**Background**

We are a start-up with two banks waiting to try a reception robot in their lobbies. It drives up to a visitor, turns and nods its head in greeting, and offers a touch screen and a contactless card reader. We need the first units in users' hands soon, and expect to change the outside between batches.

**Goals**

- 60 robots a year.
- Middle of the screen 900 to 1,100 mm above the floor, and no more than 70 mm behind the front of the base, so that visitors need not lean over.
- Drive at 0.7 m/s or more, climb 1:12 ramps, and cross 12 mm mats and 8 mm door sills.
- Turn on the spot in a 700 mm passage.
- Head turns at least 50° and nods at least 10° each way. A finger caught by the head feels no more than 30 N.
- Run 8 hours on a charge at an average of 55 W.

**Constraints**

- No taller than 1,500 mm, so that staff see over it. No heavier than 60 kg, so that two people can lift it.
- Withstand a 30 N press on the screen, and a 100 N push from any side, 1,050 mm up, without tipping.
- Stop by itself for people and stair edges. Staff need an emergency stop. Stopped or without power, it stays put on a ramp, yet staff must be able to push it aside while its battery has charge.
- The tablet is chosen: 292 x 201 x 9 mm, with USB-C in its lower long edge.
- Our 24 V charging dock meets two contacts at the robot's back, 44 mm apart and 214 mm above the floor.
- Indoor use on hard floors and carpet, with daily wiping.
- Battery, fuse and drive wheels can be changed on site with hand tools.

---

**Getting the visitor close to the screen**

Two demands pull against each other: the screen must be near the visitor's toes, and the robot must not tip. I start with a robot of 48 kg, or 471 N, estimated from robots of this height.

Bolted flat to a torso whose front is 112 mm from the axis, a 30 mm thick tablet housing would put the glass about 115 mm behind the front of a 508 mm base. The brief allows 70. So two fixed arms carry the housing forward. The glass leans back 17°, its middle stands 1,000 mm up and 62 mm behind the base's front.

A wider base would help against tipping. The worst push is fore and aft, about castors that touch the floor 131 mm from the axis: 471 x 0.131 / 1.05 = 59 N. That is an upper limit, since the springs that press the drive wheels down also help to lift the chassis. The 100 N in the brief needs a lever of at least 223 mm and a base about 690 mm across, which puts this screen some 150 mm behind its front. This one keeps 508 mm and falls short, and could fall on someone. The castors must touch down at least 178 mm out, even with ballast to 60 kg, on a wider base with longer arms; the sizes have to be worked out with the drive springs and the 700 mm passage. What I can do is keep weight low: the chassis is a 10 mm steel plate of about 9 kg, 25 mm off the floor, and the battery stands on the deck, set 70 mm back against the weight of the tablet.

Each arm hides a 6 mm steel bracket from the shoulder plate to the tablet's cradle. If one bracket takes a whole 30 N press at the screen's lower edge, besides its share of the housing's weight, its shoulder flange twists enough to lower the hand about 0.7 mm.

**Six wheels on a lobby floor**

Two driven wheels sit on the centre line, with four castors around them. Driven wheels at the rear would be simpler to suspend, but with the axle 155 mm back the front corner of the arm swings at 440 mm radius, and a 700 mm passage is too narrow. With the axle in the middle the corner swings at about 318 mm.

Six wheels on a rigid plate do not all touch. At the foot of a 1:12 ramp the axle would hang 131 x 179 / 310 / 12 = 6.3 mm in the air. So each gearmotor is bolted to a milled aluminium carrier that slides on two ground posts, 12 mm down and 3 mm up. Four springs of 52 N and two drive units of about 3.9 kg put some 285 N on the driven tyres. The short upward travel is deliberate: after 3 mm the carrier meets a hard polyurethane stop, and the wheel, 210 mm out, props the robot against a side push of up to 471 x 0.21 / 1.05 = 94 N.

The ramp asks 471 x sin 4.8° = 39 N, or 1.5 N m at each 150 mm wheel. The gearmotors are rated at 4.9 N m. A 30:1 reduction from 3,000 rpm gives 100 rpm and 0.79 m/s; 50:1 would give only 0.47. Their spring brakes hold 0.1 x 30 = 3 N m a wheel, twice what the ramp asks, with the power off. A rocker on the back lifts the brakes while it is held, so staff can push the robot. The wheel overhangs the gearhead by 34 mm, so I must confirm the gearhead's bearings with its supplier.

The castors are 63 mm polyurethane. They are 83 mm tall and the chassis is low, so they hang from hat-shaped brackets and reach down through wells in the plate.

**A head that lets go of a finger**

The head pans on a hollow spindle in two 25 x 37 x 7 mm bearings, with its cables through the 16 mm bore. A stepper of 0.42 N m turns it through a 3:1 toothed belt and peaks at 1.2 N m, about 9 N at the side of the head. The lower outer ring stands on the shoulder plate and the upper one floats, so the nut does not load the balls.

For the nod, one servo drives a crank pin in a slotted lever. This gives 2:1 in the middle and 3.6:1 at the ends. Driven directly, 2 N m at stall would press 2 x 3.6 / 0.1 = 72 N at the head's rim, 100 mm from the axis. So the crank is a servo saver that gives at 0.5 N m, which makes 18 N. That still leaves 1 N m in the middle; a 1.1 kg head with its weight 50 mm off the axis needs 0.54. In a downward nod that weight can add some 5 N on the finger, 23 N in all. A saver of 0.7 N m would make 25 + 5 = 30 N, with nothing to spare. The head rests on two pivots in bushes, and a flange of the yoke is the hard stop at 16°, so a push on the head does not end in the servo's gears.

**Skins and frame for sixty robots**

At 60 a year, with the outside still changing, hard moulding tools would freeze the shape too early. The large skins (base, column, torso and skirt) are vacuum-formed ABS. All but the skirt are split into front and rear halves, with bowed sides so that they leave the tool. Smaller shells are sintered PA12, painted. Printed parts scatter in size, so the six screws that join the halves of the tablet housing pass through 4.2 x 3.6 mm slots, which give M3 screws 1.2 mm of play across.

The frame is laser-cut plate on eight 20 x 20 mm aluminium uprights. Chassis, deck and shoulder plate are steel; the plates between, the cradle and the head's sheet metal are aluminium.

**Power, eyes and wires**

A 24 V, 20 Ah pack holds 480 Wh: 8.7 hours at 55 W. The dock's contacts and a charger socket each come in through their own diode.

A laser scanner looks out through an open slot 346 mm above the floor, over 130° ahead. Eight ultrasonic sensors cover the rest, and six infrared sensors watch the floor. Those at the ends see it 443 mm from the axis, 264 mm beyond a castor turned outward. Braking at 1.5 m/s² from 0.79 m/s takes 208 mm, which leaves 56 mm, or 0.07 s, for the delay. The sensor can use up most of that, so the controller caps the speed at 0.7 m/s, which leaves 0.14 s. There is no bumper: a hit is felt as a jump in motor current or a jolt of the inertial unit.

The stop button's two contacts each drop a relay, the two relays in series. The head's leads twist in the length below the spindle. Power for the tablet runs through one arm and its network lead through the other. Each motor lead hangs in a loop for the suspension's travel.

The sensor leads look alike, and a swap could hide a stair. So each is labelled at both ends, and a drop seen by any floor sensor stops the robot, whichever way it drives. The floor sensors' plugs have 3 pins and measure 8 x 4 mm; they don't fit the ultrasonic sensors' 4-pin sockets of 7 x 5 mm, at the sensor or on the board.

**Building it and getting back in**

Castors and posts go on the chassis, then the drives slide down the posts, and the deck closes them in. Battery, electronics tray, waist plate and the finished neck follow. Then come the covers, the arms with the tablet, the rear torso, the collar and the head.

The fuse is reached through a cover in the column's back. The battery comes out after the rear torso and rear cover. The skirt carries no sensor and no lead, so with the robot raised it drops off, and a wheel comes off its hub, then down and out through a notch in the chassis.

**Checked against the brief**

- Height: met, 1,350 mm.
- Screen: met, 1,000 mm up and 62 mm behind the base's front.
- 700 mm passage: met as drawn, about 636 mm swept. Castors at 178 mm put the base's front 47 mm further out and the arms at least 47 - 8 = 39 mm, which sweeps some 690 mm. To be checked with the final sizes; if the drive springs ask for more, the arms must also move in.
- Mass: 48 kg estimated, first unit to be weighed. The wider base and its ballast may add 12 kg at most.
- Speed: met, 0.79 m/s, capped at 0.7.
- Ramp: torque and holding met. At the top the wheels want 6.3 mm upward, or at least 178 x 226 / 404 / 12 = 8.3 mm with the wider stance, and have 3, so the robot rocks over the crest with two castors off the floor; to be tested.
- Mats and sills: not shown. The lowest point is 18 mm up, but an 8 mm sill lifts the driven wheels 8 mm and they have 3, so the robot rocks there as on the ramp's crest. The upward travel has to be worked out anew with the wider stance, then tested.
- Carpet and daily wiping: not shown. The drag on carpet is to be measured, and paint and ABS tried with the banks' cleaners. The scanner's slot and the vents are open, so they need a damp cloth, not a spray.
- Head: met, 60° and 15° each way. Finger force 18 N from the drive and some 5 N from the head's weight, 23 N in all; to be measured.
- Screen press: at the top edge it makes 31 N m, against 62 N m to tip from upright. But (471 - 285) x 0.131 = 24 N m can already lift two castors, so the robot rocks on its drive springs, which the wider stance must also cure; to be tested.
- 100 N push: missed, 59 N fore and aft and 94 N sideways at the most. Sideways it takes a robot of at least 51 kg, so the wider stance needs that weight too; slanting pushes have to be worked out with it.
- Stair edges: the sum holds straight on, provided the floor sensors move out with the castors; slanting edges, and stopping for people, to be tested.
- Emergency stop: met. Pushing by hand: the brakes lift, but the force through the gearheads is to be measured.
- Run time: 8.7 hours on nominal capacity, draw to be measured. Eight hours need 440 of the 480 Wh, so the pack's maker must say how long it keeps them; if that is too short, a larger pack has to go in.
- Tablet and dock: sizes met, with 0.5 mm round the tablet and contacts at the given places. Charging is open: the pack takes 29 V, so I must ask what your 24 V dock delivers. If it is only 24 V, a step-up charger must be added.
- Site service: met with hand tools for battery and fuse. Missed for the wheels: the robot must be raised to change one, and needs a stand that can't tip while hands are underneath. The stand's height, its footprint and its hold on the chassis have to be worked out.
- 60 a year: the processes suit it; not costed.

One more weak spot remains. The charge diodes run warm, so I measure them on the first board.

The model below has neither the wider stance, with the floor sensors moved out, nor the stand. The stance holds up its release; the stand can come with the first robots.

design.py (build123d, millimetres) builds the pieces and their assembly, and ends with product, the parts list, where each made piece names the folder of its shop programs. Its other words: bodies: what moves as one, the first standing still; joins: how the copies of a body hold; joints: a tree, each at 0 in the pose drawn; holds_by: the pair that keeps a setting, or hand, or load; stops: copies that meet at the end of a range; loops: pins that close a linkage; couples: gears, screws, belts and cables; rolls: how it runs on the floor; springs: their two ends; cables: drawn only; order: each copy with the way it comes from, and how far; show: about six seconds of the product at work; along: threaded on before the wire is fixed; yearly: how many are made in a year; spec: the ratings, loads, sizes and flows of such a product; drives: what moves each axis; tolerances: datums, sizes and fits that matter, by piece. Part 1 of 5:

FILE: design.py
"""Reception robot: a two-wheel base, a column and torso, a head that turns and nods, and a tablet held in two fixed arms."""

import math
from functools import cache

from build123d import *


# ---- Skins. Rows: z, half width, reach to the front, reach to the back, fullness, how far the section dips in front, and how far it swells there.
LOWER_ROWS = (  # base and column, in one flowing surface
    (95, 254, 254, 254, 2, 0, 0), (125, 254, 254, 254, 2, 0, 0), (155, 254, 254, 254, 2, 0, 0), (185, 254, 254, 254, 2, 0, 0), (210, 254, 254, 254, 2, 0, 0), (260, 250, 251, 250, 2, 26, 0),
    (304, 244, 246, 245, 2, 52, 0), (326, 237, 240, 240, 2, 60, 0), (338, 212, 214, 218, 2.1, 53, 4), (355, 182, 180, 185, 2.3, 39, 14), (390, 165, 141, 146, 2.8, 22, 14),
    (445, 161, 110, 117, 3.4, 6, 3), (520, 161, 104, 110, 3.6, 0, 0), (590, 161, 104, 110, 3.6, 0, 0), (660, 161, 104, 110, 3.6, 0, 0), (720, 161, 104, 110, 3.6, 0, 0), (780, 161, 104, 110, 3.6, 0, 0))
SWELL_HALF = 80  # the hatch's foot swells round the scanner within this half width, and eases back beside it
SHOULDER_LEVEL, SHOULDER_EASE = 0.5, 0.3  # the base's shoulder climbs from the front to this share of the dip above its rows
TORSO_ROWS = (
    (635, 170, 112, 118, 4.2), (700, 171, 112, 118, 4.2), (780, 171, 112, 118, 4.2), (870, 171, 112, 118, 4.2), (950, 171, 112, 118, 4.2), (995, 171, 112, 118, 4.2), (1020, 171, 112, 118, 4.2),
    (1046, 171, 108, 114, 3.7), (1070, 165, 97, 103, 3.2), (1089, 151, 80, 86, 2.9), (1102, 129, 60, 65, 2.6), (1109, 100, 40, 43, 2.4), (1111, 64, 22, 24, 2.2), (1112, 36, 12, 12, 2))
COLLAR_ROWS = TORSO_ROWS[5:9] + ((1088, 152, 80, 85, 2.7), (1099, 130, 67, 69, 2.2), (1106, 104, 62, 62, 2), (1110, 77, 61, 61, 2), (1119, 63, 60, 60, 2), (1133, 60, 60, 60, 2), (1150, 59, 59, 59, 2))
HEAD_ROWS = (  # the back repeats the front
    (1128, 56, 46, 46, 2.5), (1129, 92, 76, 76, 2.6), (1132, 112, 93, 93, 2.7), (1146, 121, 100, 100, 2.7), (1170, 128, 106, 106, 2.7), (1200, 133, 110, 110, 2.7), (1240, 134, 111, 111, 2.7),
    (1278, 131, 109, 109, 2.7), (1301, 126, 105, 105, 2.6), (1306, 125, 104, 104, 2.6), (1310, 121, 100, 100, 2.6), (1316, 115, 93, 93, 2.5),
    (1328, 100, 80, 80, 2.4), (1342, 70, 56, 56, 2.2), (1349, 36, 30, 30, 2), (1350, 14, 12, 12, 2))
ARM_ROWS = (  # from shoulder to hand: y and z of the front or upper edge, y and z of the back or lower edge, inner x, outer x
    (-6, 1058, 16, 1058, 181, 196), (-22, 1057, 32, 1057, 175, 212), (-37, 1047, 47, 1047, 173, 227), (-45, 1026, 55, 1026, 173, 235), (-46, 998, 56, 998, 174, 236), (-45, 965, 54, 955, 180, 236),
    (-46, 938, 52, 900, 188, 235), (-52, 921, 38, 850, 189, 234), (-68, 913, -10, 834, 189, 233), (-95, 912, -75, 834, 189, 232), (-140, 912, -135, 834, 189, 231), (-180, 912, -180, 834, 189, 230),
    (-204, 911, -204, 834, 189, 230), (-218, 902, -218, 835, 189, 230), (-223, 887, -223, 845, 190, 228), (-224, 873, -224, 857, 200, 218))
WALL = 3  # printed shells
SEAM = 0.4  # from the middle plane to the rim of a half shell
GAP = 0.7  # round a panel in its opening
GLUE = 0.15  # bond line
FAR = 400  # beyond every skin

# ---- Fasteners
CLEAR = {3: 3.4, 4: 4.5, 5: 5.5, 6: 6.6}  # clearance holes
PITCH = {3: 0.5, 4: 0.7, 5: 0.8, 6: 1}
HEADS = {"ISO4762": {3: (5.5, 3, 2.5), 4: (7, 4, 3), 5: (8.5, 5, 4), 6: (10, 6, 5)}, "ISO7380": {3: (5.7, 1.65, 2), 4: (7.6, 2.2, 2.5), 5: (9.5, 2.75, 3)}}  # across, high, key
INSERT_LENGTH = {3: 5, 4: 6}  # heat-set inserts, in holes 1 over the thread
STANDOFF = 8  # under every board
BOARD_T, BOARD_HOLE = 1.6, 3.2
PLATE_T = 4  # plates with M4 threads: deck, electronics tray, waist plate, shoulder plate, cradle and yoke
BRACKET_T = 3  # castor and drop brackets, vane and head frame
SHEET_T = 2  # battery tray, strap and sonar brackets
GROMMET_HOLE = 20
LEAD_IN = 0.5

# ---- Chassis and castors
BASE_R = 238
CHASSIS_Z, CHASSIS_T = 25, 10
CHASSIS_TOP = CHASSIS_Z + CHASSIS_T
WHEEL_NOTCH = (187, 77)  # inner x, half length; open to the rim, so that a wheel or a whole drive slides out sideways
CASTOR_X, CASTOR_Y, CASTOR_WELL = 96, 155, 116  # as far out as they can swivel inside the skirt
CASTOR_H, CASTOR_D, CASTOR_W, CASTOR_TRAIL, CASTOR_BOLTS = 83, 63, 22, 24, 48  # 63 mm plate castor, which rolls onto a 15 mm mat
HAT_LENGTH, HAT_WIDTH, HAT_INSIDE = 172, 64, 120
HAT_SCREWS = (76, 18)
DECK_Z = 163
DECK_TOP = DECK_Z + PLATE_T
SPACER_X, SPACER_Y, SPACER_D = 100, 76, 16
MOTOR_GROMMET, SENSOR_GROMMET = (128, -50), (115, 130)  # one for each drive, and one in each corner
DRIVER_HOLE = 12  # lets a screwdriver through skirt and chassis

# ---- Wheel drives and suspension
WHEEL_D, WHEEL_W, WHEEL_X = 150, 36, 210  # as far out as the skirt allows
AXLE_Z = WHEEL_D / 2
MOTOR_X = 176  # face of the gearhead
MOTOR_SQUARE, MOTOR_BOLT_CIRCLE, MOTOR_PILOT = 80, 94, 34  # 80 mm gearmotor flange
GEARHEAD_L, MOTOR_L, MOTOR_RISE = 55, 146, 15  # the spur gearhead's shaft lies under the motor's middle
SHAFT_D, SHAFT_L, SHAFT_SHOULDER = 15, 35, 9
KEY_W, KEY_L, KEY_X, KEY_DEEP, KEYWAY_TO = 5, 20, 23, 3, 9.8  # DIN 6885 A
HUB_END, HUB_D, HUB_FLANGE_D, HUB_FLANGE = 36, 30, 64, (23, 30)  # from the gearhead's face
WHEEL_BOLT_CIRCLE, WASHER_T = 48, 1.5
CARRIER_WEB, CARRIER_BACK, CARRIER_HALF = 8, 20, 72
CARRIER_LOW, CARRIER_SEAT, CARRIER_HIGH = -24, 32, 56  # from the axle: underside, spring seats, top
POST_X, POST_Y, POST_D = 170, 58, 12
POST_PLAY, POST_THREAD, POST_WASHER = 0.1, 16, (15, 5.3, 2)
SPIGOT_D, SPIGOT_L, SPIGOT_PLAY = 9, 3, 0.04  # the posts' ends stand in reamed holes of chassis and deck
BUSH_D, BUSH_L, BUSH_FLANGE, BUSH_LIP = 14, 12, 20, 1
DROOP, BUMP = 12, 3  # travel of a wheel down and up: castors on a 15 mm mat ask for 9 down; after 3 up the wheel props the robot against a side push
BUFFER_D, BUFFER_BORE = 20, 11.5
BUFFER_H = AXLE_Z + CARRIER_LOW - BUSH_LIP - DROOP - CHASSIS_TOP
BUMP_STOP_H = DECK_Z - (AXLE_Z + CARRIER_SEAT + BUSH_LIP + BUMP)
SPRING_D, SPRING_WIRE, SPRING_COILS, SPRING_FREE = 26, 2.5, 10, 73
SPRING_FITTED = DECK_Z - AXLE_Z - CARRIER_SEAT

# ---- On the deck
BATTERY, BATTERY_Y = (130, 190, 130), 70  # set back, against the weight of the tablet
BATTERY_Z = DECK_TOP + SHEET_T
FOAM, FOAM_FITTED = (110, 24, 5), 3.5
STRAP_Y, STRAP_W, STRAP_HALF, STRAP_SCREWS = 98, 44, 92, (82, 12)
TRAY_LIP = 20
DRIVER_X, DRIVER, DRIVER_HOLES = 200, (60, 96, 28), 43
DOCK_HALF, DOCK_Z, DOCK_CORNER = 72, (196, 268), 12  # window in the rear cover
DOCK_Y, DOCK_T = 232, 2.5
DOCK_SCREW, DOCK_FOOT = (48, 208), 8
CONTACT_X, CONTACT_Z, CONTACT_D, CONTACT_L, CONTACT_STUD = 22, 214, 16, 24, 14
SWITCH_X, SWITCH_Z, SWITCH_HOLE, SOCKET_HOLE, RECEIVER_D = 42, 245, 23, 12.2, 12

# ---- Frame
PROFILE, PROFILE_SLOT, PROFILE_LIP, PROFILE_BORE, PROFILE_THREAD = 20, 6, 1.6, 4.2, 16  # 20 x 20 profile, slot 6
LOWER_X, LOWER_Y, UPPER_X, UPPER_Y = 80, 55, 110, 50
WAIST_Z, SHOULDER_Z = 770, 1000
WAIST_TOP, SHOULDER_TOP = WAIST_Z + PLATE_T, SHOULDER_Z + PLATE_T
WAIST_PLATE, SHOULDER_PLATE = (330, 176, 60), (270, 190, 30)  # width, depth, corner
WAIST_GROMMETS, SHOULDER_GROMMETS = ((112, 0), (35, 0)), ((70, 65),)  # and their mirror images
COUPLER_X, COUPLER_D, COUPLER_L = 138, 18, 22  # in the waist plate, for the arms' leads
TAB_END = 10  # beyond its screw
TRAY_Y = -LOWER_Y - PROFILE / 2  # its rear face
TRAY_HALF, TRAY_TOP, TRAY_SCREW_Z = 92, 718, (335, 510, 690)
TRAY_PIN, TRAY_PIN_Z, TRAY_PIN_HOLE = (4, 20), 420, 4.2  # two dowels set the height of the tray, and with it that of the hatch
SCAN_Z, SCANNER_EYE = 346, 32  # the level plane that the scanner sweeps, and its height over the scanner's foot
SHELF_Z, SHELF_Y = SCAN_Z - SCANNER_EYE, -158
FUSE_Z, FUSE_HOLES = 356, 22  # in reach of the service opening
SCANNER_Y, SCANNER_D, SCANNER_H, SCANNER_HOLES = -118, 70, 41, 20
CONTROL_BOARD, CONTROL_Z, CONTROL_HOLES = (132, 172), 465, ((60, -80), (46, 0), (60, 80))  # and their mirror images
CONTROL_SOCKETS = {  # from the middle of the board, as seen from behind
    "cord": (-46, -77), "dock": (-34, -77), "pack": (-20, -77), "battery": (2, -77), "right drive": (28, -77), "left drive": (42, -77),
    "stop": (-58, -63), "release": (-58, -50), "right brake": (-58, -40), "right signals": (-58, -26), "drop 5": (-50, -17), "drop 1": (-58, -11), "drop 4": (-58, 1),
    "sonar 1": (-58, 13), "sonar 4": (-58, 25), "sonar 8": (-50, 31), "sonar 5": (-58, 37), "beacon": (-58, 49), "link": (-58, 61),
    "left brake": (58, -40), "left signals": (58, -26), "drop 6": (50, -17), "drop 2": (58, -11), "drop 3": (58, 1),
    "sonar 2": (58, 13), "sonar 3": (58, 25), "sonar 7": (50, 31), "sonar 6": (58, 37),
    "home": (58, 49), "stepper": (58, 63), "computer": (-44, 77), "tablet": (-24, 77), "servo": (6, 79), "face": (28, 79)}
COMPUTER, COMPUTER_Z, COMPUTER_HOLES = (128, 48, 112), 641, (45, 63)

# ---- Skirt and base covers
SKIRT_R, SKIRT_TOP, SKIRT_WALL, SKIRT_DRAFT, SKIRT_CORNER = 250, 124, 3.45, 3, 3
SKIRT_Z = CHASSIS_Z - SKIRT_WALL
SKIRT_OPENING, SKIRT_SCREW_R, SKIRT_SCREW_ANGLES = 210, 228, (39, 85)
TYRE_ROOM = (462, 136, 10)  # widens the floor's opening: across, along, corner
GUARD_ANGLE, GUARD = 49, (237, 250, 30, (18, 35))  # inner and outer radius, width, heights
GUARD_BED = 0.7  # a thicker bed of adhesive round the formed corner
DROP_ANGLE, DROP_SEAT_AT, DROP_TILT = 50, (218, 130), 30  # one at each corner, which sees the floor 57 outside the tyres, and one at each end
DROP_SENSOR, DROP_EARS, DROP_EAR_T, DROP_LENSES, DROP_WINDOW = (29.5, 13, 13.5), 18.5, 1.5, 10, 14
DROP_BRACKET, DROP_SCREWS = (192, 46), (201, 14)  # inner radius and width
SONAR_ANGLES, SONAR_R, SONAR_Z = (72, 23), 242, 104  # two ahead, two astern and two on each flank; their 75 degree beams overlap all round
SONAR_D, SONAR_L, SONAR_WINDOW = 18, 18, 24
SONAR_BRACKET, SONAR_SCREWS = (215, 32), (224, 9)  # inner radius and width
COVER_WALL, COVER_Z = 3, (120, 758)
COVER_SCREW_Z = 745  # under the torso
BLOCK_ANGLES, BLOCK_SCREW_R, BLOCK = (33, 62, 118, 147), 225, (212, 40, 16)  # inner radius, width, height
COVER_FOOT_Z = DECK_TOP + BLOCK[2] / 2  # lower screws of the rear cover
SEAM_LAP, SEAM_SCREW_Y, SEAM_BOSS = 18, 9, (11, 9.5)  # strips lap each side seam from within; bosses across and deep
BASE_STRIP_Z, SEAM_STRIP_L, SEAM_STRIP_END, SEAM_STRIP_R = (135, 510), 195, 25, 405
SEAM_SCREW_Z, SIDE_R = (175, 497, 685, 805), 600  # base, column twice, torso; the radius of the flat sides at the seam
HATCH_HALF, HATCH_TOP, HATCH_CORNER = 101, 684, 11  # the top lies just behind the torso's edge, so that the hatch tilts out under it
SLOT_HALF, SLOT_H, SLOT_CORNER = 94, 11, 5  # the scanner looks out through an open, level slot in the hatch's foot
SILL_T, SILL_BACK, SILL_PLAY = 2, -120, 3  # the slot's floor and ends
HATCH_FOOT, CREASE_H = SCAN_Z - SLOT_H / 2 - SILL_T - GAP, 19
HATCH_POST_X, HATCH_POST_Z = 50, (372, 558)
EYE_Z, EYES = 646, ((-29, 22), (0, 5), (30, 16))  # windows of the depth camera: x, diameter
EYE_DISH = (100, 42, 1.1)
DEPTH_CAMERA_Y, DEPTH_CAMERA_HOLES = -86, 56
SERVICE_HALF, SERVICE_Z, SERVICE_CORNER, SERVICE_SCREW_Z = 94, (440, 635), 20, (470, 605)
SERVICE_FLOOR = 4.5  # under the screw heads
VENT, VENT_PITCH, VENT_COUNT, VENT_Z = (100, 3.5), 9, 6, 590

# ---- Torso and collar
TORSO_WALL, TORSO_Z = 3.1, 653
NOTCH, NOTCH_R = (88, 72, 25), 11  # over the hatch: half width below and above, height
TORSO_SCREW_X, TORSO_SCREW_Z = 30, (835, 980)  # in front they lie behind the tablet
ARM_NOTCH_X, ARM_NOTCH_D, ARM_NOTCH_Y, ARM_NOTCH_Z = 184, 50, 26, (984, 1012)  # behind the arm
STOP_Z, STOP_HOLE, STOP_TRAVEL = 925, 22.3, 5  # 22 mm panel hole
RELEASE_Z = 875  # rocker that lifts the wheel brakes while it is held
COLLAR_HALF, COLLAR_Z, COLLAR_CORNER, COLLAR_GAP, NECK_TOP = 79, 1042, 24, 2, 1146
PILLAR_XY, PILLAR_D, PILLAR_TOP, COLLAR_RIB = 36, 10, 1092, (14, 4)

# ---- Arms
ARM_T, ARM_WEB_X, ARM_WEB_HALF, ARM_WEB_LOW, ARM_ELBOW = 6, 205, 24, 850, 50  # steel bracket
ARM_FLANGE_X, ARM_SCREW_X, ARM_SCREW_Y = 46, (55, 69), 15
HAND_Y, HAND_Z, HAND_X = (-202, -160), 890, 146  # flange under the cradle
HAND_SCREW_X, HAND_SCREW_Y = 157, (-193, -169)
HAND_SLOT_Z = (866, 893)
LID_OUTLINE = ((-34, 1030, 20), (44, 1030, 20), (44, 845, 70), (-210, 845, 12), (-210, 902, 12), (-34, 902, 25))  # y, z, corner
ARM_BOSSES = ((11, 950), (-8, 872), (-128, 861))

# ---- Tablet housing; v runs up the screen from its middle, w out of it
SCREEN_Y, SCREEN_Z, LEAN = -195, 1000, 17
HOUSING_HALF, HOUSING_TOP, HOUSING_CREASE, HOUSING_Z = 188, 112, -103, 825
HOUSING_T, HOUSING_BACK_Y, HOUSING_SLOPE = 30, -148, (905, -45)  # the slope starts at this z and ends at this v
HOUSING_CORNER, HOUSING_EDGE, BEZEL_T = 16, 4, 10
FACE_RIM, FACE_SINK = 6, 1
OPENING, BUTTON_NOTCH = (270, 192, 4), (15, 20, 3)
SOUND_SLOT, SOUND_SLOT_AT = (34, 3.4), (144, 72)
TABLET, TABLET_PLAY = (292, 201, 9), 0.5  # 12 inch tablet
POWER_KEY, KEY_HOLE = (45, -6), 4  # v and w of the tablet's key on its left edge, and the hole for a pin to press it
USB_C, PLUG_GRIP = (8.3, 6.5, 2.5), 0.04  # width, depth and height of the tablet's socket in its lower edge, and the bite of the plug's side springs
CRADLE_W = -WALL - TABLET[2] - FOAM_FITTED  # its front face
CRADLE_HALF, CRADLE_TOP, CRADLE_LOW, CRADLE_FOOT_X, CRADLE_SCREWS = 168, 84, -96, 135, (159, 70)
CRADLE_WINDOW = (120, 130, 75, -20)  # width, height, x and v of its middle
BACK_SCREW_X, BACK_SCREW_V, CHIN_SCREW, CHIN_LUG = 176, (94, -20), (136, -204), 10
BACK_SLOT, BACK_COUNTERBORE = (4.2, 3.6), 7  # the screws' slots lie across the housing, and take up the unlike shrinkage of back and bezel
BACK_VENT, BACK_VENT_V = (44, 3), (-32, -25, 91, 98)
PAD, PAD_X, PAD_Z, PAD_SINK = (82, 46, 3), 87, 858, 1
PAD_LAMP = (35, 18)
READER = (60, 36, 5)
USB_HUB, USB_HUB_Z, AMPLIFIER, AMPLIFIER_Z = (100, 30, 16), 873, (60, 20, 8), 842  # on the back wall of the chin
SPEAKER_X, SPEAKER_Y, SPEAKER_D, SPEAKER_H = 60, -181, 40, 5.5

# ---- Neck
PAN_RANGE, NOD_RANGE = 60, 15
BEARING_BORE, BEARING_D, BEARING_W, BEARING_RING = 25, 37, 7, 28.8  # 6805
BEARING_GAP = 28
BEARING_STACK = 2 * BEARING_W + BEARING_GAP
BEARING_FLOAT, STACK_TOLERANCE = 0.2, 0.05  # room above and below the upper outer ring, and plus or minus on the three lengths that set it
NECK_BORE = BEARING_STACK + BEARING_FLOAT
NECK_D, NECK_LIP, NECK_LIP_D, NECK_FLANGE_D, NECK_FLANGE_T, NECK_BOLT_CIRCLE = 46, 4, 34, 64, 6, 55
SPINDLE_Z, SPINDLE_BORE, SPINDLE_D = 961, 16, 28.6
SPINDLE_FLANGE_D, SPINDLE_FLANGE_T, SPINDLE_PILOT_D, SPINDLE_PILOT_H = 50, 8, 22, 2.5
SPINDLE_THREAD, SPINDLE_PITCH, SPINDLE_RELIEF = 12, 1.5, (22.8, 3)  # M25 x 1.5
SPINDLE_NUT = (39, 10.5)  # across, high
PAN_KEY, PAN_KEYWAY_DEEP, PAN_KEYWAY_L = (4, 18), 2.5, 37
VANE_Z, VANE_R, VANE_REACH, VANE_W, VANE_TOP, VANE_SLOT = 992, 19, 41, 14, 1012, 7
PAN_SLOT_ANGLE = 70  # the vane meets the slot's ends 4 degrees past the range
LEADS = {"servo": (0, -4.5, 2.5), "face": (-4.5, 0, 3), "audio": (4.5, 0, 3), "camera": (0, 4.5, 3)}  # in the spindle: x, y, diameter
HOME_Y, HOME_HOLES = -54, 12
BELT_PITCH, BELT_W, BELT_BACK, BELT_LAND = 3, 9, 0.8, 0.38  # HTD 3M, 75 teeth
PINION_TEETH, PULLEY_TEETH = 16, 48
PULLEY_HUB, PULLEY_FLANGE, PULLEY_FACE = 7, 1.2, 10.3
PULLEY_L = PULLEY_HUB + 2 * PULLEY_FLANGE + PULLEY_FACE
BELT_Z = VANE_Z - PULLEY_FLANGE - PULLEY_FACE / 2
STEPPER_Y = 62.63  # the distance at which the 225 mm belt is taut
BELT_SLACK, BELT_TAKE_UP = 6, 1.5  # the motor slides forward to let the belt over the pinion's flange, and back to tension it
STEPPER, STEPPER_L, STEPPER_HOLES, STEPPER_PILOT = 42.3, 40, 31, 22  # NEMA 17
YOKE_Z, YOKE_HALF, YOKE_DEPTH, YOKE_TOP, YOKE_SCREWS = 1130, 40, 44, 1261, (12, 16)
NOD_Z, NOD_STOP, NOD_STOP_X = 1190, 16, 75  # the hard stop is a flange of the yoke, over the head frame's left arm
NOD_BUSH = (8, 10, 5.5, 15)  # bore, outside, length, flange
PIVOT_D, PIVOT_FLANGE, PIVOT_SCREWS, PIVOT_PLAY, NOD_END_PLAY = 12, (26, 3), 9.5, 0.04, 0.1
PIVOT_CLIP = (6, 12, 0.7)  # DIN 6799: groove, outside, thickness
ARM_GAPS = (1, 2.5)  # the right arm's to the crank; the left one has more, and its pivot floats in the bush
SERVO_RISE, CRANK_R, CRANK_PIN, CRANK_SLOT = 48, 16, (6, 3, 6), (6.2, 31.5, 38.5)  # 2:1; the slot's width, and its ends from the nod axis
SERVO_L, SERVO_W, SERVO_AXIS, SERVO_UP, SERVO_DOWN, SERVO_EAR = 40.4, 20, 10.1, 10, 26.7, 2.5  # standard servo
SERVO_HOLES, SPLINE, SPLINE_Z = (49.5, 10), (25, 5.9, 5.4), (12, 15.6)  # 25-tooth servo spline: teeth, tip, root
HORN_TOP, HORN_T, HORN_SINK, HORN_SPRING = 25, 4, 2, (20, 8)  # the horn is a servo saver; its ring spring: across, high

# ---- Head
FRAME_Y, FRAME_Z, FRAME_HALF = -52, (1162, 1306, 1330), 50  # front face; foot, shoulder and top of the head frame
FRAME_ARM, FRAME_HEEL, FRAME_WINDOW = 30, 32, (60, 70, 1240)
FACE_POST_X, FACE_POST_Z = 40, (1168, 1297)
HEAD_BOSSES = ((62, 1312), (93, 1157))  # x, z
HEAD_BOSS_D, HEAD_CUP_D, HEAD_PLAY = 11, 15, 0.8  # the play in cups and screw holes takes up the unlike shrinkage of the two shells
NECK_OPENING = (154, 174, 69)  # width, depth, corner
HEAD_RECESS, HEAD_FLOOR_Z = (212, 190, 66), 1141  # the underside is sunk, to clear the shoulders at full pan and nod
VISOR_Z, VISOR_END, VISOR_T, VISOR_LEDGE = (1194, 1283), -28, 2.2, 6
VISOR_WINDOW_Y = -55
BROW_RISE, BROW_HALF, BROW_BLEND = (0, -2, 22), 48, 34
BROW_FOOT, BROW_PEAK, BROW_BACK = 1286, 1310, 1348
CAMERA_Z, RING_D, RING_Y, RING_L, LENS_D, BROW_LEAN = 1309, 33, -108, 12, 14, 5
CAMERA_BOARD, CAMERA_HOLES = 38, 15
MOUTH_Z, MOUTH, MIC_X, MIC_HOLE, MIC_Y = 1166, (72, 10, 1.2), 31, 5, -99
EAR_Z, EAR_R, EAR_X, EAR_TILT = 1232, 61, 143, 2.5
EAR_STEP = (1.5, 11)  # the foot ring round each cap: how far it stands out, and how far behind the face
EAR_SLOT, EAR_CLIP, EAR_CLIP_Y, EAR_BARB, EAR_CATCH_X = (40, 104), (10, 1.5), 7, 0.8, 125.8
FACE_BOARD, FACE_BOARD_Z, FACE_BOARD_HOLES = (150, 70), 1238, (42, 29)
FACE_SOCKETS = {"face": (0, 14), "audio": (0, 0), "left microphone": (-MIC_X, -28), "right microphone": (MIC_X, -28)}  # the first two on its back

X, Y, Z = Vector(1, 0, 0), Vector(0, 1, 0), Vector(0, 0, 1)
SIDES = (1, -1)  # right and left, as a visitor sees them
CUT, KEEP = Mode.SUBTRACT, Mode.INTERSECT
STANDING = (Align.CENTER, Align.CENTER, Align.MIN)
SCREEN = Plane((0, SCREEN_Y, SCREEN_Z), X, (0, -math.cos(math.radians(LEAN)), math.sin(math.radians(LEAN))))
CHIN_Y = SCREEN.from_local_coords((0, HOUSING_CREASE, 0)).Y
COLUMN_FRONT, COLUMN_BACK = -LOWER_ROWS[-1][2], LOWER_ROWS[-1][3]
TORSO_FRONT, TORSO_BACK = -TORSO_ROWS[2][2], TORSO_ROWS[2][3]
HORN_X = YOKE_HALF + HORN_TOP
ARM_FACES = [side * (HORN_X + gap + BRACKET_T) for side, gap in zip(SIDES, ARM_GAPS)]  # outer faces of the head frame's arms
BOARD_Y = FRAME_Y - STANDOFF  # back of the camera and of the face board


# ---------------------------------------------------------------- features

def corners(x, y):
    return [(x, -y), (-x, -y), (-x, y), (x, y)]


def mirrored(points):
    return [(side * x, *rest) for x, *rest in points for side in SIDES]


def polar(r, angle):
    return r * math.cos(math.radians(angle)), r * math.sin(math.radians(angle))


def quadrants(angle):
    return [-angle, angle - 180, 180 - angle, angle]


def bolt_square(circle):
    return corners(*polar(circle / 2, 45))


def facing(at, way, across=None):
    """A place whose z points along way."""
    return Plane(origin=Vector(at), x_dir=across, z_dir=way).location


def on_screen(x, v, w=0):
    return SCREEN.from_local_coords((x, v, w))


def block(xs, ys, zs, mode=Mode.ADD):
    with Locations(tuple(sum(span) / 2 for span in (xs, ys, zs))):
        Box(*(abs(b - a) for a, b in (xs, ys, zs)), mode=mode)


def rods(starts, way, d, length, mode=Mode.ADD):
    """Bosses, or holes, that run from each start along way."""
    with Locations(*[facing(start, way) for start in starts]):
        Cylinder(d / 2, length, align=STANDING, mode=mode)


def circles(points, d, mode=CUT):
    with Locations(*points):
        Circle(d / 2, mode=mode)


def insert_holes(mouths, way, thread):
    rods(mouths, way, thread + 1, INSERT_LENGTH[thread] + 2, CUT)


def rounded_outline(points):
    """A polygon through (x, y, corner radius)."""
    with BuildSketch() as outline:
        Polygon(*[p[:2] for p in points], align=None)
        for x, y, radius in points:
            if radius:
                fillet(outline.vertices().sort_by_distance((x, y, 0))[0], radius)
    return outline.sketch


def through(outline, way, mode=CUT):
    """Carries an outline in x and z from the middle plane out through the front (-Y) or the back (Y)."""
    extrude(Plane.XZ * outline, FAR, dir=way, mode=mode)


def revolved(profile):
    """A turned piece from its half section, as (diameter, z)."""
    with BuildPart() as piece:
        with BuildSketch(Plane.XZ):
            Polygon(*[(d / 2, z) for d, z in profile], align=None)
        revolve(axis=Axis.Z)
    return piece.part


def folded(middle, t):
    """The section of sheet whose middle line runs through the points, bent at an inside radius of one thickness."""
    points = [Vector(*p) for p in middle]
    ways = [(b - a).normalized() for a, b in zip(points, points[1:])]
    edges, ends = [], []
    for side in SIDES:
        shifts = [Z.cross(way) * side * t / 2 for way in ways]
        start = here = points[0] + shifts[0]
        for corner, before, after, shift, next_shift in zip(points[1:], ways, ways[1:], shifts, shifts[1:]):
            back = 1.5 * t * math.tan(math.radians(before.get_angle(after)) / 2)
            a, b = corner - before * back + shift, corner + after * back + next_shift
            edges += [Edge.make_line(here, a), Edge.make_tangent_arc(a, before, b)]
            here = b
        edges.append(Edge.make_line(here, points[-1] + shifts[-1]))
        ends.append((start, points[-1] + shifts[-1]))
    return Face(Wire.combine(edges + [Edge.make_line(a, b) for a, b in zip(*ends)])[0])


def strip_along_x(middle, t, xs):
    """Bent sheet with its middle line in y and z."""
    extrude(Plane.YZ.offset(min(xs)) * folded(middle, t), abs(xs[1] - xs[0]), dir=X)


def strip_along_y(middle, t, ys):
    """Bent sheet with its middle line in x and z."""
    extrude(Plane.XZ.offset(-min(ys)) * folded(middle, t), abs(ys[1] - ys[0]), dir=Y)


# ---------------------------------------------------------------- skins

def smoothed(rows, step):
    """Sections at about even steps on the cubic spline that the rows control."""
    rows = [[2 * a - b for a, b in zip(rows[0], rows[1])], *rows, [2 * a - b for a, b in zip(rows[-1], rows[-2])]]
    sections = []
    for four in zip(rows, rows[1:], rows[2:], rows[3:]):
        count = max(3, round(math.dist(four[1], four[2]) / step))
        for t in (k / count for k in range(count)):
            weights = ((1 - t) ** 3, 3 * t**3 - 6 * t**2 + 4, -3 * t**3 + 3 * t**2 + 3 * t + 1, t**3)
            sections.append([sum(w * v for w, v in zip(weights, column)) / 6 for column in zip(*four)])
    return sections + [rows[-2]]


def oval(fullness, angles, crown=0.25):
    """Points round a unit section: fullness 2 is an ellipse, 6 nearly square; crown bows its sides, which gives a formed half its draft."""
    for c, s in (polar(1, angle) for angle in angles):
        n, r = fullness(c) if callable(fullness) else fullness, 1
        for _ in range(8):
            r /= (abs(r * c) ** n + (1 - crown) * abs(r * s) ** n + crown * (r * s) ** 2) ** (1 / n)
        yield r * c, r * s


def lofted(rings, inset, tolerance):
    """A smooth solid through rings of points, each point sunk by inset square to the surface; the ends stay flat."""
    last, sunk = len(rings) - 1, []
    for i, ring in enumerate(rings):
        before, after = rings[max(i - 1, 0)], rings[min(i + 1, last)]
        round_ways = [(ring[(k + 1) % len(ring)] - p).normalized() + (p - ring[k - 1]).normalized() for k, p in enumerate(ring)]
        moves = [way.cross(b - a).normalized() * -(inset(p) if callable(inset) else inset) for p, way, a, b in zip(ring, round_ways, before, after)]
        if i in (0, last):
            axis = (ring[len(ring) // 4] - ring[0]).cross(ring[len(ring) // 2] - ring[0]).normalized()
            mean = sum(move.dot(axis) for move in moves) / len(moves)
            moves = [move + axis * (mean - move.dot(axis)) for move in moves]
        sunk.append([p + move for p, move in zip(ring, moves)])
    side = Face.make_surface_from_array_of_points([ring + ring[:1] for ring in sunk], tolerance, min_deg=3)
    return Solid(Shell([side, *(Face(Wire([edge])) for edge in side.edges() if edge.is_closed)]))


def upright_rings(rows, step, angles):
    def climb(v):  # level behind the seam, so that the rear cover leaves its tool
        return SHOULDER_LEVEL - (1 + SHOULDER_LEVEL) * (math.hypot(min(v, 0), SHOULDER_EASE) - SHOULDER_EASE) / (math.hypot(1, SHOULDER_EASE) - SHOULDER_EASE)

    def bow(x, v):
        out = abs(x / SWELL_HALF) ** 3
        return (1 - out) * math.exp(-out / 2) * min(v, 0) ** 2

    def section(z, half, front, back, n, dip=0, swell=0):
        return [Vector(half * u, (back if v > 0 else front) * v - swell * bow(half * u, v), z + dip * climb(v)) for u, v in oval(n, angles)]

    return [section(*row) for row in smoothed(rows, step)]


@cache
def skin(rows, inset=0):
    return lofted(upright_rings(rows, 12, range(0, 360, 5)), inset, 0.04)


@cache
def face_skin(inset=0):
    """The head with the raised brow that carries the camera."""
    def eased(t):
        return 0 if t < 0 else 1 if t > 1 else t * t * (3 - 2 * t)

    def raised(p):
        up, down = (p.Z - BROW_FOOT) / (BROW_PEAK - BROW_FOOT), (BROW_BACK - p.Z) / (BROW_BACK - BROW_PEAK)
        return p + Vector(BROW_RISE) * (eased(up) * eased(down) * eased((BROW_HALF - abs(p.X)) / BROW_BLEND) * (p.Y < 0))

    return lofted([[raised(p) for p in ring] for ring in upright_rings(HEAD_ROWS, 10, range(0, 360, 3))], inset, 0.2)


@cache
def arm_skin(inset=0):
    section = list(oval(lambda c: 5 + 1.5 * c, range(0, 360, 6), 0))  # squarer toward the body
    rings = [[Vector((x0 + x1) / 2 - (x1 - x0) / 2 * u, (ya + yb) / 2 + (yb - ya) / 2 * v, (za + zb) / 2 + (zb - za) / 2 * v) for u, v in section] for ya, za, yb, zb, x0, x1 in smoothed(ARM_ROWS, 12)]
    return lofted(rings, inset, 0.1)


def half_shell(rows, wall, way, zs):
    """The front (-Y) or back (Y) half of a formed skin."""
    with BuildPart() as shell:
        add(skin(rows))
        block((-FAR, FAR), (way.Y * SEAM, way.Y * FAR), zs, KEEP)
        add(skin(rows, wall), mode=CUT)
    return shell.part


def outside(rows, inset, outline, way):
    """What lies within an outline and outside the sunk skin: the cutter for a shallow recess."""
    with BuildPart() as cutter:
        through(outline, way, Mode.ADD)
        add(skin(rows, inset), mode=CUT)
    return cutter.part


def panel_outline(half, zs, corner, inset=0):
    with BuildSketch() as outline:
        with Locations((0, sum(zs) / 2)):
            RectangleRounded(2 * (half - inset), zs[1] - zs[0] - 2 * inset, corner - inset)
    return outline.sketch


# ---------------------------------------------------------------- chassis and wheel drives

def castor_frames(z=0):
    """Each castor's bracket lies square to its radius."""
    return [Location((x, y, z), (0, 0, math.degrees(math.atan2(y, x)) + 90)) for x, y in corners(CASTOR_X, CASTOR_Y)]


def hat_screw_points():
    return [tuple((frame * Pos(x, y)).position)[:2] for frame in castor_frames() for x, y in corners(*HAT_SCREWS)]


def screw_pairs(frames, radius, half):
    return [tuple((frame * Pos(radius, side * half)).position)[:2] for frame in frames for side in SIDES]


DROP_FRAMES = [Rot(0, 0, angle) for angle in quadrants(DROP_ANGLE) + [-90, 90]]
DROP_SEAT = Plane((DROP_SEAT_AT[0], 0, DROP_SEAT_AT[1]), Y, X.rotate(Axis.Y, DROP_TILT))
SONAR_FRAMES = [Rot(0, 0, angle) for first in SONAR_ANGLES for angle in quadrants(first)]
SONAR_SEAT = facing((SONAR_R, 0, SONAR_Z), X, Y)
DROP_SCREW_POINTS, SONAR_SCREW_POINTS = screw_pairs(DROP_FRAMES, *DROP_SCREWS), screw_pairs(SONAR_FRAMES, *SONAR_SCREWS)
STRAP_SCREW_POINTS = [(x, STRAP_Y + y) for x, y in corners(*STRAP_SCREWS)]
SKIRT_SCREW_POINTS = [polar(SKIRT_SCREW_R, angle) for first in SKIRT_SCREW_ANGLES for angle in quadrants(first)]
BLOCK_TURNS = [-angle for angle in BLOCK_ANGLES] + list(BLOCK_ANGLES)
BLOCK_SCREW_POINTS = [polar(BLOCK_SCREW_R, angle) for angle in BLOCK_TURNS]
DRIVER_WAYS = [polar(BLOCK_SCREW_R, angle) for angle in quadrants(BLOCK_ANGLES[0])]  # the other blocks' screws are reached through the castors' wells
POSTS = [(x, side * POST_Y) for x in (POST_X, -POST_X) for side in SIDES]
SPACERS = corners(SPACER_X, SPACER_Y)
DECK_GROMMETS = [(side * MOTOR_GROMMET[0], side * MOTOR_GROMMET[1]) for side in SIDES] + corners(*SENSOR_GROMMET)
DRIVER_SCREW_POINTS = corners(DRIVER_X, DRIVER_HOLES)
COVER_FOOT_PLACES = [Rot(0, 0, angle) * facing((LOWER_ROWS[0][1], 0, COVER_FOOT_Z), X) for angle in BLOCK_ANGLES]


def make_chassis_plate():
    inner, half = WHEEL_NOTCH
    with BuildPart() as plate:
        with BuildSketch():
            Circle(BASE_R)
            with Locations(*mirrored([(BASE_R, 0)])):
                RectangleRounded(2 * (BASE_R - inner), 2 * half, 6, mode=CUT)
            with Locations(*castor_frames()), Locations((0, -CASTOR_WELL / 2)):  # wells, open to the rim
                SlotCenterToCenter(CASTOR_WELL, CASTOR_WELL, rotation=90, mode=CUT)
            circles(POSTS, SPIGOT_D)
            circles(SPACERS, CLEAR[6])
            circles(DRIVER_WAYS, DRIVER_HOLE)
            circles(hat_screw_points(), 5)
            circles(SKIRT_SCREW_POINTS, 4)
        extrude(amount=CHASSIS_T)
    return plate.part


def make_castor_bracket():
    leg, low, high = (HAT_INSIDE + BRACKET_T) / 2, BRACKET_T / 2, CASTOR_H - CHASSIS_TOP + BRACKET_T / 2
    with BuildPart() as bracket:
        strip_along_y([(-HAT_LENGTH / 2, low), (-leg, low), (-leg, high), (leg, high), (leg, low), (HAT_LENGTH / 2, low)], BRACKET_T, (-HAT_WIDTH / 2, HAT_WIDTH / 2))
        rods(corners(*HAT_SCREWS), Z, CLEAR[5], BRACKET_T, CUT)
        rods(corners(CASTOR_BOLTS / 2, CASTOR_BOLTS / 2), Z, CLEAR[6], CASTOR_H, CUT)
    return bracket.part


def tapped_end(thread, deep):
    core = thread - PITCH[thread]
    return [(0, deep + 4 + 0.3 * core), (core, deep + 4), (core, deep), (thread, deep), (thread, 0)]


def both_ends(end, length):
    return end + [(d, length - z) for d, z in reversed(end)]


def pillar_profile(d, length, thread):
    """A round bar, chamfered, with a tapped hole in each end."""
    return both_ends(tapped_end(thread, 2.5 * thread) + [(d - 2 * LEAD_IN, 0), (d, LEAD_IN)], length)


POST_L, POST_SPIGOT, POST_SHANK = DECK_Z - CHASSIS_TOP + 2 * SPIGOT_L, SPIGOT_D - SPIGOT_PLAY, POST_D - POST_PLAY
POST_END = [(POST_SPIGOT - 2 * LEAD_IN, 0), (POST_SPIGOT, LEAD_IN), (POST_SPIGOT, SPIGOT_L), (POST_SHANK - 0.6, SPIGOT_L), (POST_SHANK, SPIGOT_L + 0.3)]


def make_guide_post():
    return revolved(both_ends(tapped_end(5, POST_THREAD) + POST_END, POST_L))


def make_deck_spacer():
    return revolved(pillar_profile(SPACER_D, DECK_Z - CHASSIS_TOP, 6))


def ring(d, bore, length):
    with BuildPart() as tube:
        Cylinder(d / 2, length, align=STANDING)
        Hole(bore / 2)
    return tube.part


def make_droop_buffer():
    return ring(BUFFER_D, BUFFER_BORE, BUFFER_H)


def make_bump_stop():
    return ring(BUFFER_D, BUFFER_BORE, BUMP_STOP_H)


def make_suspension_spring():
    """The room that the coil takes as fitted."""
    return ring(SPRING_D, SPRING_D - 2 * SPRING_WIRE, SPRING_FITTED)


MOTOR_SCREW_POINTS = [(0, y, MOTOR_RISE + z) for y, z in bolt_square(MOTOR_BOLT_CIRCLE)]


def make_wheel_carrier():
    """About the axle, with x outward from the gearhead's face."""
    pocket, posts = MOTOR_SQUARE / 2 + 1, [(POST_X - MOTOR_X, side * POST_Y, CARRIER_LOW) for side in SIDES]
    with BuildPart() as carrier:
        block((0, CARRIER_WEB), (-pocket, pocket), (CARRIER_LOW, CARRIER_HIGH))
        for side in SIDES:  # lugs for bushes and springs
            block((-CARRIER_BACK, CARRIER_WEB), (side * pocket, side * CARRIER_HALF), (CARRIER_LOW, CARRIER_SEAT))
        rods([(0, 0, 0)], X, MOTOR_PILOT, CARRIER_WEB, CUT)
        rods(MOTOR_SCREW_POINTS, X, CLEAR[5], CARRIER_WEB, CUT)
        rods(posts, Z, BUSH_D, CARRIER_HIGH - CARRIER_LOW, CUT)
        seats = [edge for edge in carrier.edges().filter_by(GeomType.CIRCLE) if abs(edge.radius - BUSH_D / 2) < 0.01 or abs(edge.radius - MOTOR_PILOT / 2) < 0.01 and edge.center().X < 1]
        chamfer(seats, LEAD_IN)
    return carrier.part


HUB_OUTSIDE = [(HUB_D - 1, SHAFT_SHOULDER), (HUB_D, SHAFT_SHOULDER + LEAD_IN), (HUB_D, HUB_FLANGE[0]), (HUB_FLANGE_D - 1, HUB_FLANGE[0]), (HUB_FLANGE_D, HUB_FLANGE[0] + LEAD_IN),
               (HUB_FLANGE_D, HUB_FLANGE[1]), (HUB_D - 0.1, HUB_FLANGE[1]), (HUB_D - 0.1, HUB_END - LEAD_IN), (HUB_D - 1.1, HUB_END)]
HUB_INSIDE = [(SHAFT_D + 1, SHAFT_SHOULDER), (SHAFT_D, SHAFT_SHOULDER + LEAD_IN), (SHAFT_D, HUB_END)]


def make_wheel_hub():
    """Along z from the gearhead's face."""
    with BuildPart() as hub:
        add(revolved(HUB_OUTSIDE + HUB_INSIDE[::-1]))
        block((0, KEYWAY_TO), (-KEY_W / 2, KEY_W / 2), (0, HUB_END), CUT)
        rods(bolt_square(WHEEL_BOLT_CIRCLE), Z, 5, HUB_END, CUT)
    return hub.part


# ---------------------------------------------------------------- deck and frame

def make_deck():
    with BuildPart() as deck:
        with BuildSketch():
            Circle(BASE_R)
            circles(POSTS, SPIGOT_D)
            circles(SPACERS, CLEAR[6])
            circles(corners(LOWER_X, LOWER_Y), CLEAR[5])
            circles(BLOCK_SCREW_POINTS, CLEAR[4])
            circles(DECK_GROMMETS, GROMMET_HOLE)
            circles(STRAP_SCREW_POINTS + DRIVER_SCREW_POINTS + mirrored([DOCK_SCREW]) + DROP_SCREW_POINTS + SONAR_SCREW_POINTS, 4)
        extrude(amount=PLATE_T)
    return deck.part


DROP_EAR_POINTS = [DROP_SEAT.from_local_coords((side * DROP_EARS, 0)) for side in SIDES]


def make_drop_bracket():
    """Hangs under the deck, so that the skirt comes off without the sensor; x is its radius."""
    (inner, width), (screw_r, screw_y) = DROP_BRACKET, DROP_SCREWS
    top, tip = DECK_Z - BRACKET_T / 2, DROP_SEAT.from_local_coords((0, -9, -BRACKET_T / 2))
    knee = tip.X + (top - tip.Z) * math.tan(math.radians(DROP_TILT))
    with BuildPart() as bracket:
        strip_along_y([(inner, top), (knee, top), (tip.X, tip.Z)], BRACKET_T, (-width / 2, width / 2))
        rods([(screw_r, side * screw_y, DECK_Z) for side in SIDES], -Z, CLEAR[4], BRACKET_T, CUT)
        rods(DROP_EAR_POINTS, -DROP_SEAT.z_dir, 3, BRACKET_T, CUT)
    return bracket.part


def make_sonar_bracket():
    """Hangs under the deck, and holds its sensor just behind a window of the skirt; x is its radius."""
    (inner, width), (screw_r, screw_y) = SONAR_BRACKET, SONAR_SCREWS
    leg, top = SONAR_R - SHEET_T / 2, DECK_Z - SHEET_T / 2
    with BuildPart() as bracket:
        strip_along_y([(inner, top), (leg, top), (leg, SONAR_Z - width / 2)], SHEET_T, (-width / 2, width / 2))
        fillet(bracket.edges().filter_by(Axis.X).group_by(Axis.Z)[0], 8)
        rods([(screw_r, side * screw_y, DECK_Z) for side in SIDES], -Z, CLEAR[4], SHEET_T, CUT)
        rods([SONAR_SEAT.position], -X, SONAR_D, SHEET_T, CUT)
    return bracket.part

def make_battery_tray():
    front, back = (BATTERY_Y + side * (BATTERY[1] / 2 + 1.5 * SHEET_T) for side in (-1, 1))
    with BuildPart() as tray:
        strip_along_x([(front, TRAY_LIP), (front, SHEET_T / 2), (back, SHEET_T / 2), (back, TRAY_LIP)], SHEET_T, (-BATTERY[0] / 2, BATTERY[0] / 2))
        block((-STRAP_HALF, STRAP_HALF), (STRAP_Y - STRAP_W / 2, STRAP_Y + STRAP_W / 2), (0, SHEET_T))
        rods(STRAP_SCREW_POINTS, Z, CLEAR[4], SHEET_T, CUT)
    return tray.part


def make_battery_strap():
    leg, low, high = BATTERY[0] / 2 + SHEET_T / 2 + 0.5, SHEET_T / 2, BATTERY[2] + FOAM_FITTED + SHEET_T / 2
    with BuildPart() as strap:
        strip_along_y([(-STRAP_HALF, low), (-leg, low), (-leg, high), (leg, high), (leg, low), (STRAP_HALF, low)], SHEET_T, (-STRAP_W / 2, STRAP_W / 2))
        rods(corners(*STRAP_SCREWS), Z, CLEAR[4], SHEET_T, CUT)
    return strap.part


def make_foam_pad():
    """Under the battery strap and behind the tablet."""
    with BuildPart() as pad:
        with BuildSketch():
            RectangleRounded(*FOAM[:2], 3)
        extrude(amount=FOAM[2])
    return pad.part


def profile_outline():
    half, slot, lip = PROFILE / 2, PROFILE_SLOT / 2, PROFILE / 2 - PROFILE_LIP
    side = [(half, -half + 0.8), (half, -slot), (lip, -slot), (lip, -5.6), (6.8, -5.6), (4, -2.8), (4, 2.8), (6.8, 5.6), (lip, 5.6), (lip, slot), (half, slot), (half, half - 0.8)]
    return [point for turn in (1, 1j, -1, -1j) for point in (((complex(*p) * turn).real, (complex(*p) * turn).imag) for p in side)]


def upright(length, pin_heights=()):
    with BuildPart() as profile:
        with BuildSketch():
            Polygon(*profile_outline(), align=None)
            Circle(PROFILE_BORE / 2, mode=CUT)
        extrude(amount=length)
        rods([(0, 0, 0), (0, 0, length - PROFILE_THREAD)], Z, 5, PROFILE_THREAD, CUT)
        for z in pin_heights:
            rods([(0, -PROFILE / 2, z)], Y, TRAY_PIN[0], PROFILE, CUT)
    return profile.part


def make_lower_upright():
    return upright(WAIST_Z - DECK_TOP, [TRAY_PIN_Z - DECK_TOP])


def make_upper_upright():
    return upright(SHOULDER_Z - WAIST_TOP)


def tab(plate_z, root_y, face_y, screw_z, xs, screw_xs):
    """A tab bent up or down from a plate's edge, with tapped holes for a shell."""
    out, middle = math.copysign(1, face_y), plate_z + PLATE_T / 2
    tip = screw_z + math.copysign(TAB_END, screw_z - middle)
    strip_along_x([(root_y - out, middle), (face_y - out * PLATE_T / 2, middle), (face_y - out * PLATE_T / 2, tip)], PLATE_T, xs)
    rods([(x, face_y, screw_z) for x in screw_xs], Y * -out, 4, PLATE_T, CUT)


TORSO_TAB_Y = (TORSO_FRONT + TORSO_WALL + 0.15, TORSO_BACK - TORSO_WALL - 0.15)


def make_waist_plate():
    edges = (-WAIST_PLATE[1] / 2, WAIST_PLATE[1] / 2)
    with BuildPart() as plate:
        with BuildSketch(Plane.XY.offset(WAIST_Z)):
            RectangleRounded(*WAIST_PLATE)
            circles(corners(LOWER_X, LOWER_Y) + corners(UPPER_X, UPPER_Y), CLEAR[5])
            circles(mirrored(WAIST_GROMMETS), GROMMET_HOLE)
            circles(mirrored([(COUPLER_X, 0)]), COUPLER_D)
        extrude(amount=PLATE_T)
        for edge, cover, torso in zip(edges, (COLUMN_FRONT + COVER_WALL + 0.05, COLUMN_BACK - COVER_WALL - 0.05), TORSO_TAB_Y):
            tab(WAIST_Z, edge, cover, COVER_SCREW_Z, (-12, 12), [0])
            for x in (TORSO_SCREW_X, -TORSO_SCREW_X):
                tab(WAIST_Z, edge, torso, TORSO_SCREW_Z[0], (x - 12, x + 12), [x])
    return plate.part


ARM_SCREW_POINTS = [(side * x, y) for side in SIDES for x in ARM_SCREW_X for y in (-ARM_SCREW_Y, ARM_SCREW_Y)]
STEPPER_SCREW_POINTS = [(x, STEPPER_Y + y) for x, y in corners(STEPPER_HOLES / 2, STEPPER_HOLES / 2)]


def make_shoulder_plate():
    slide, shift = BELT_SLACK + BELT_TAKE_UP, (0, (BELT_TAKE_UP - BELT_SLACK) / 2)
    with BuildPart() as plate:
        with BuildSketch(Plane.XY.offset(SHOULDER_Z)):
            RectangleRounded(*SHOULDER_PLATE)
            circles(corners(UPPER_X, UPPER_Y), CLEAR[5])
            circles(corners(PILLAR_XY, PILLAR_XY), CLEAR[4])
            circles(ARM_SCREW_POINTS, 4)
            circles([(0, 0)], NECK_LIP_D)
            circles(bolt_square(NECK_BOLT_CIRCLE), 4)
            circles(mirrored([(HOME_HOLES, HOME_Y)]), 3)
            circles(mirrored(SHOULDER_GROMMETS), GROMMET_HOLE)
            SlotArc(CenterArc((0, 0), VANE_REACH, -90 - PAN_SLOT_ANGLE, 2 * PAN_SLOT_ANGLE, mode=Mode.PRIVATE), VANE_SLOT, mode=CUT)
            with Locations((0, STEPPER_Y)), Locations(shift):  # slots to fit and tension the belt
                SlotCenterToCenter(slide, STEPPER_PILOT + 0.3, rotation=90, mode=CUT)
            with Locations(*STEPPER_SCREW_POINTS), Locations(shift):
                SlotCenterToCenter(slide, CLEAR[3], rotation=90, mode=CUT)
        extrude(amount=PLATE_T)
        for side, face in zip((-1, 1), TORSO_TAB_Y):
            tab(SHOULDER_Z, side * SHOULDER_PLATE[1] / 2, face, TORSO_SCREW_Z[1], (-TORSO_SCREW_X - 12, TORSO_SCREW_X + 12), [-TORSO_SCREW_X, TORSO_SCREW_X])
    return plate.part


TRAY_SCREW_POINTS = mirrored([(LOWER_X, TRAY_Y - PLATE_T, z) for z in TRAY_SCREW_Z])
HATCH_POST_POINTS = mirrored([(HATCH_POST_X, TRAY_Y - PLATE_T, z) for z in HATCH_POST_Z])
CONTROL_POINTS = [(x, TRAY_Y, CONTROL_Z + z) for x, z in mirrored(CONTROL_HOLES)]
COMPUTER_POINTS = [(x, TRAY_Y, COMPUTER_Z + z) for x, z in corners(*COMPUTER_HOLES)]
SCANNER_POINTS = [(x, SCANNER_Y + y, SHELF_Z - PLATE_T) for x, y in corners(SCANNER_HOLES, SCANNER_HOLES)]
FUSE_POINTS = mirrored([(FUSE_HOLES, TRAY_Y, FUSE_Z)])


def make_electronics_tray():
    """Its foot is bent forward as the scanner's shelf."""
    middle, shelf = TRAY_Y - PLATE_T / 2, SHELF_Z - PLATE_T / 2
    with BuildPart() as tray:
        strip_along_x([(SHELF_Y, shelf), (middle, shelf), (middle, TRAY_TOP)], PLATE_T, (-TRAY_HALF, TRAY_HALF))
        fillet(tray.edges().filter_by(Axis.Z).group_by(Axis.Y)[0], 45)
        fillet(tray.edges().filter_by(Axis.Y).group_by(Axis.Z)[-1], 5)
        rods(TRAY_SCREW_POINTS + HATCH_POST_POINTS, Y, CLEAR[4], PLATE_T, CUT)
        with BuildSketch(Plane.XZ.offset(-TRAY_Y)):  # a hole and a slot for the dowels
            circles([(LOWER_X, TRAY_PIN_Z)], TRAY_PIN_HOLE, Mode.ADD)
            with Locations((-LOWER_X, TRAY_PIN_Z)):
                SlotCenterToCenter(2, TRAY_PIN_HOLE)
        extrude(amount=PLATE_T, mode=CUT)
        rods(CONTROL_POINTS, -Y, 3, PLATE_T, CUT)
        rods(COMPUTER_POINTS + FUSE_POINTS, -Y, 4, PLATE_T, CUT)
        rods(SCANNER_POINTS, Z, CLEAR[3], PLATE_T, CUT)
    return tray.part


def board(size, holes):
    with BuildPart() as laminate:
        with BuildSketch():
            Rectangle(*size)
            circles(holes, BOARD_HOLE)
        extrude(amount=BOARD_T)
    return laminate.part


def make_control_board():
    return board(CONTROL_BOARD, mirrored(CONTROL_HOLES))


def make_dock_panel():
    """Stands on the deck and fills a window in the rear cover."""
    x, y = DOCK_SCREW
    with BuildPart() as panel:
        through(panel_outline(DOCK_HALF, DOCK_Z, DOCK_CORNER, GAP), Y, Mode.ADD)
        block((-FAR, FAR), (0, DOCK_Y), (0, FAR), CUT)
        add(skin(LOWER_ROWS), mode=KEEP)
        extrude(Plane.XZ.offset(-DOCK_Y - DOCK_T) * panel_outline(DOCK_HALF, DOCK_Z, DOCK_CORNER, GAP + WALL), FAR, dir=Y, mode=CUT)
        for side in SIDES:
            block((side * (x - 10), side * (x + 10)), (y + 12, DOCK_Y + 1), (DECK_TOP, DOCK_Z[0] + 14))
            block((side * (x - 10), side * (x + 10)), (y - 9, DOCK_Y), (DECK_TOP, DECK_TOP + DOCK_FOOT))
        rods(mirrored([(x, y, DECK_TOP)]), Z, CLEAR[4], DOCK_FOOT, CUT)
        rods(mirrored([(CONTACT_X, DOCK_Y, CONTACT_Z)]), Y, CLEAR[5], DOCK_T, CUT)
        for across, d in ((-SWITCH_X, SWITCH_HOLE), (0, RECEIVER_D), (SWITCH_X, SOCKET_HOLE)):
            rods([(across, DOCK_Y, SWITCH_Z)], Y, d, DOCK_T, CUT)
    return panel.part


CONTACT_OUTSIDE = [(4, -CONTACT_STUD), (5, LEAD_IN - CONTACT_STUD), (5, -2), (4, -2), (4, 0), (CONTACT_D, 0), (CONTACT_D, CONTACT_L - 2), (CONTACT_D - 4, CONTACT_L)]


def make_dock_contact():
    """A brass button with an M5 stud."""
    return revolved([(0, -CONTACT_STUD), *CONTACT_OUTSIDE, (0, CONTACT_L)])


# ---------------------------------------------------------------- skirt, base covers, torso

def skirt_radius(z, inset=0):
    return SKIRT_R - inset / math.cos(math.radians(SKIRT_DRAFT)) - (SKIRT_TOP - z) * math.tan(math.radians(SKIRT_DRAFT))


def tub(inset, top):
    floor = SKIRT_Z + inset
    with BuildPart() as body:
        with Locations((0, 0, floor)):
            Cone(skirt_radius(floor, inset), skirt_radius(top, inset), top - floor, align=STANDING)
        fillet(body.edges().sort_by(Axis.Z)[0], SKIRT_CORNER + SKIRT_WALL - inset)
    return body.part


def skirt_opening():
    with BuildSketch() as opening:
        Circle(SKIRT_OPENING)
        circles(corners(CASTOR_X, CASTOR_Y), CASTOR_WELL, Mode.ADD)
        RectangleRounded(*TYRE_ROOM)
        fillet([v for v in opening.vertices() if abs(math.hypot(v.X, v.Y) - SKIRT_OPENING) < 0.01], 25)
    return opening.sketch


def sonar_windows():
    return [frame * facing((skirt_radius(SONAR_Z), 0, SONAR_Z), X) for frame in SONAR_FRAMES]


def drop_windows():
    """On the skirt, where the sensors' lines of sight pass it."""
    z = DROP_SEAT_AT[1] - (SKIRT_R - SKIRT_WALL / 2 - DROP_SEAT_AT[0]) * math.tan(math.radians(DROP_TILT))
    return [frame * facing((skirt_radius(z), side * DROP_LENSES, z), X) for frame in DROP_FRAMES for side in SIDES]


def make_skirt():
    """Carries no sensor and no lead: with its screws out it drops off, and bares wheels, castors and sensors."""
    with BuildPart() as skirt:
        add(tub(0, SKIRT_TOP))
        add(tub(SKIRT_WALL, SKIRT_TOP + 1), mode=CUT)
        extrude(skirt_opening(), CHASSIS_TOP, mode=CUT)
        rods(SKIRT_SCREW_POINTS, Z, CLEAR[4], CHASSIS_TOP, CUT)
        rods(DRIVER_WAYS, Z, DRIVER_HOLE, CHASSIS_TOP, CUT)
        with Locations(*drop_windows()):
            Cylinder(DROP_WINDOW / 2, 4 * SKIRT_WALL, mode=CUT)
        with Locations(*sonar_windows()):
            Cylinder(SONAR_WINDOW / 2, 4 * SKIRT_WALL, mode=CUT)
    return skirt.part


def make_scuff_guard():
    """Takes the knocks on the skirt's edge, beside each castor; x is its radius."""
    inner, outer, width, heights = GUARD
    with BuildPart() as guard:
        block((inner, outer), (-width / 2, width / 2), heights)
        fillet(guard.faces().sort_by(Axis.X)[-1].edges(), 3)
        add(tub(-GLUE, SKIRT_TOP), mode=CUT)
        add(tub(-GUARD_BED, SKIRT_Z + 8), mode=CUT)
    return guard.part


def hatch_outline(inset=0):
    return panel_outline(HATCH_HALF, (HATCH_FOOT, HATCH_TOP), HATCH_CORNER, inset)


def slot_outline():
    low, high = SCAN_Z - SLOT_H / 2, SCAN_Z + SLOT_H / 2
    return rounded_outline([(SLOT_HALF, low, SLOT_CORNER), (SLOT_HALF, high, 0), (-SLOT_HALF, high, 0), (-SLOT_HALF, low, SLOT_CORNER)])


def seam_place(half, radius, z):
    """Just behind the right seam, looking out square to a skin of that half width and radius."""
    x = math.sqrt(radius**2 - SEAM_SCREW_Y**2)
    return facing((half - radius + x, SEAM_SCREW_Y, z), (x, SEAM_SCREW_Y, 0))
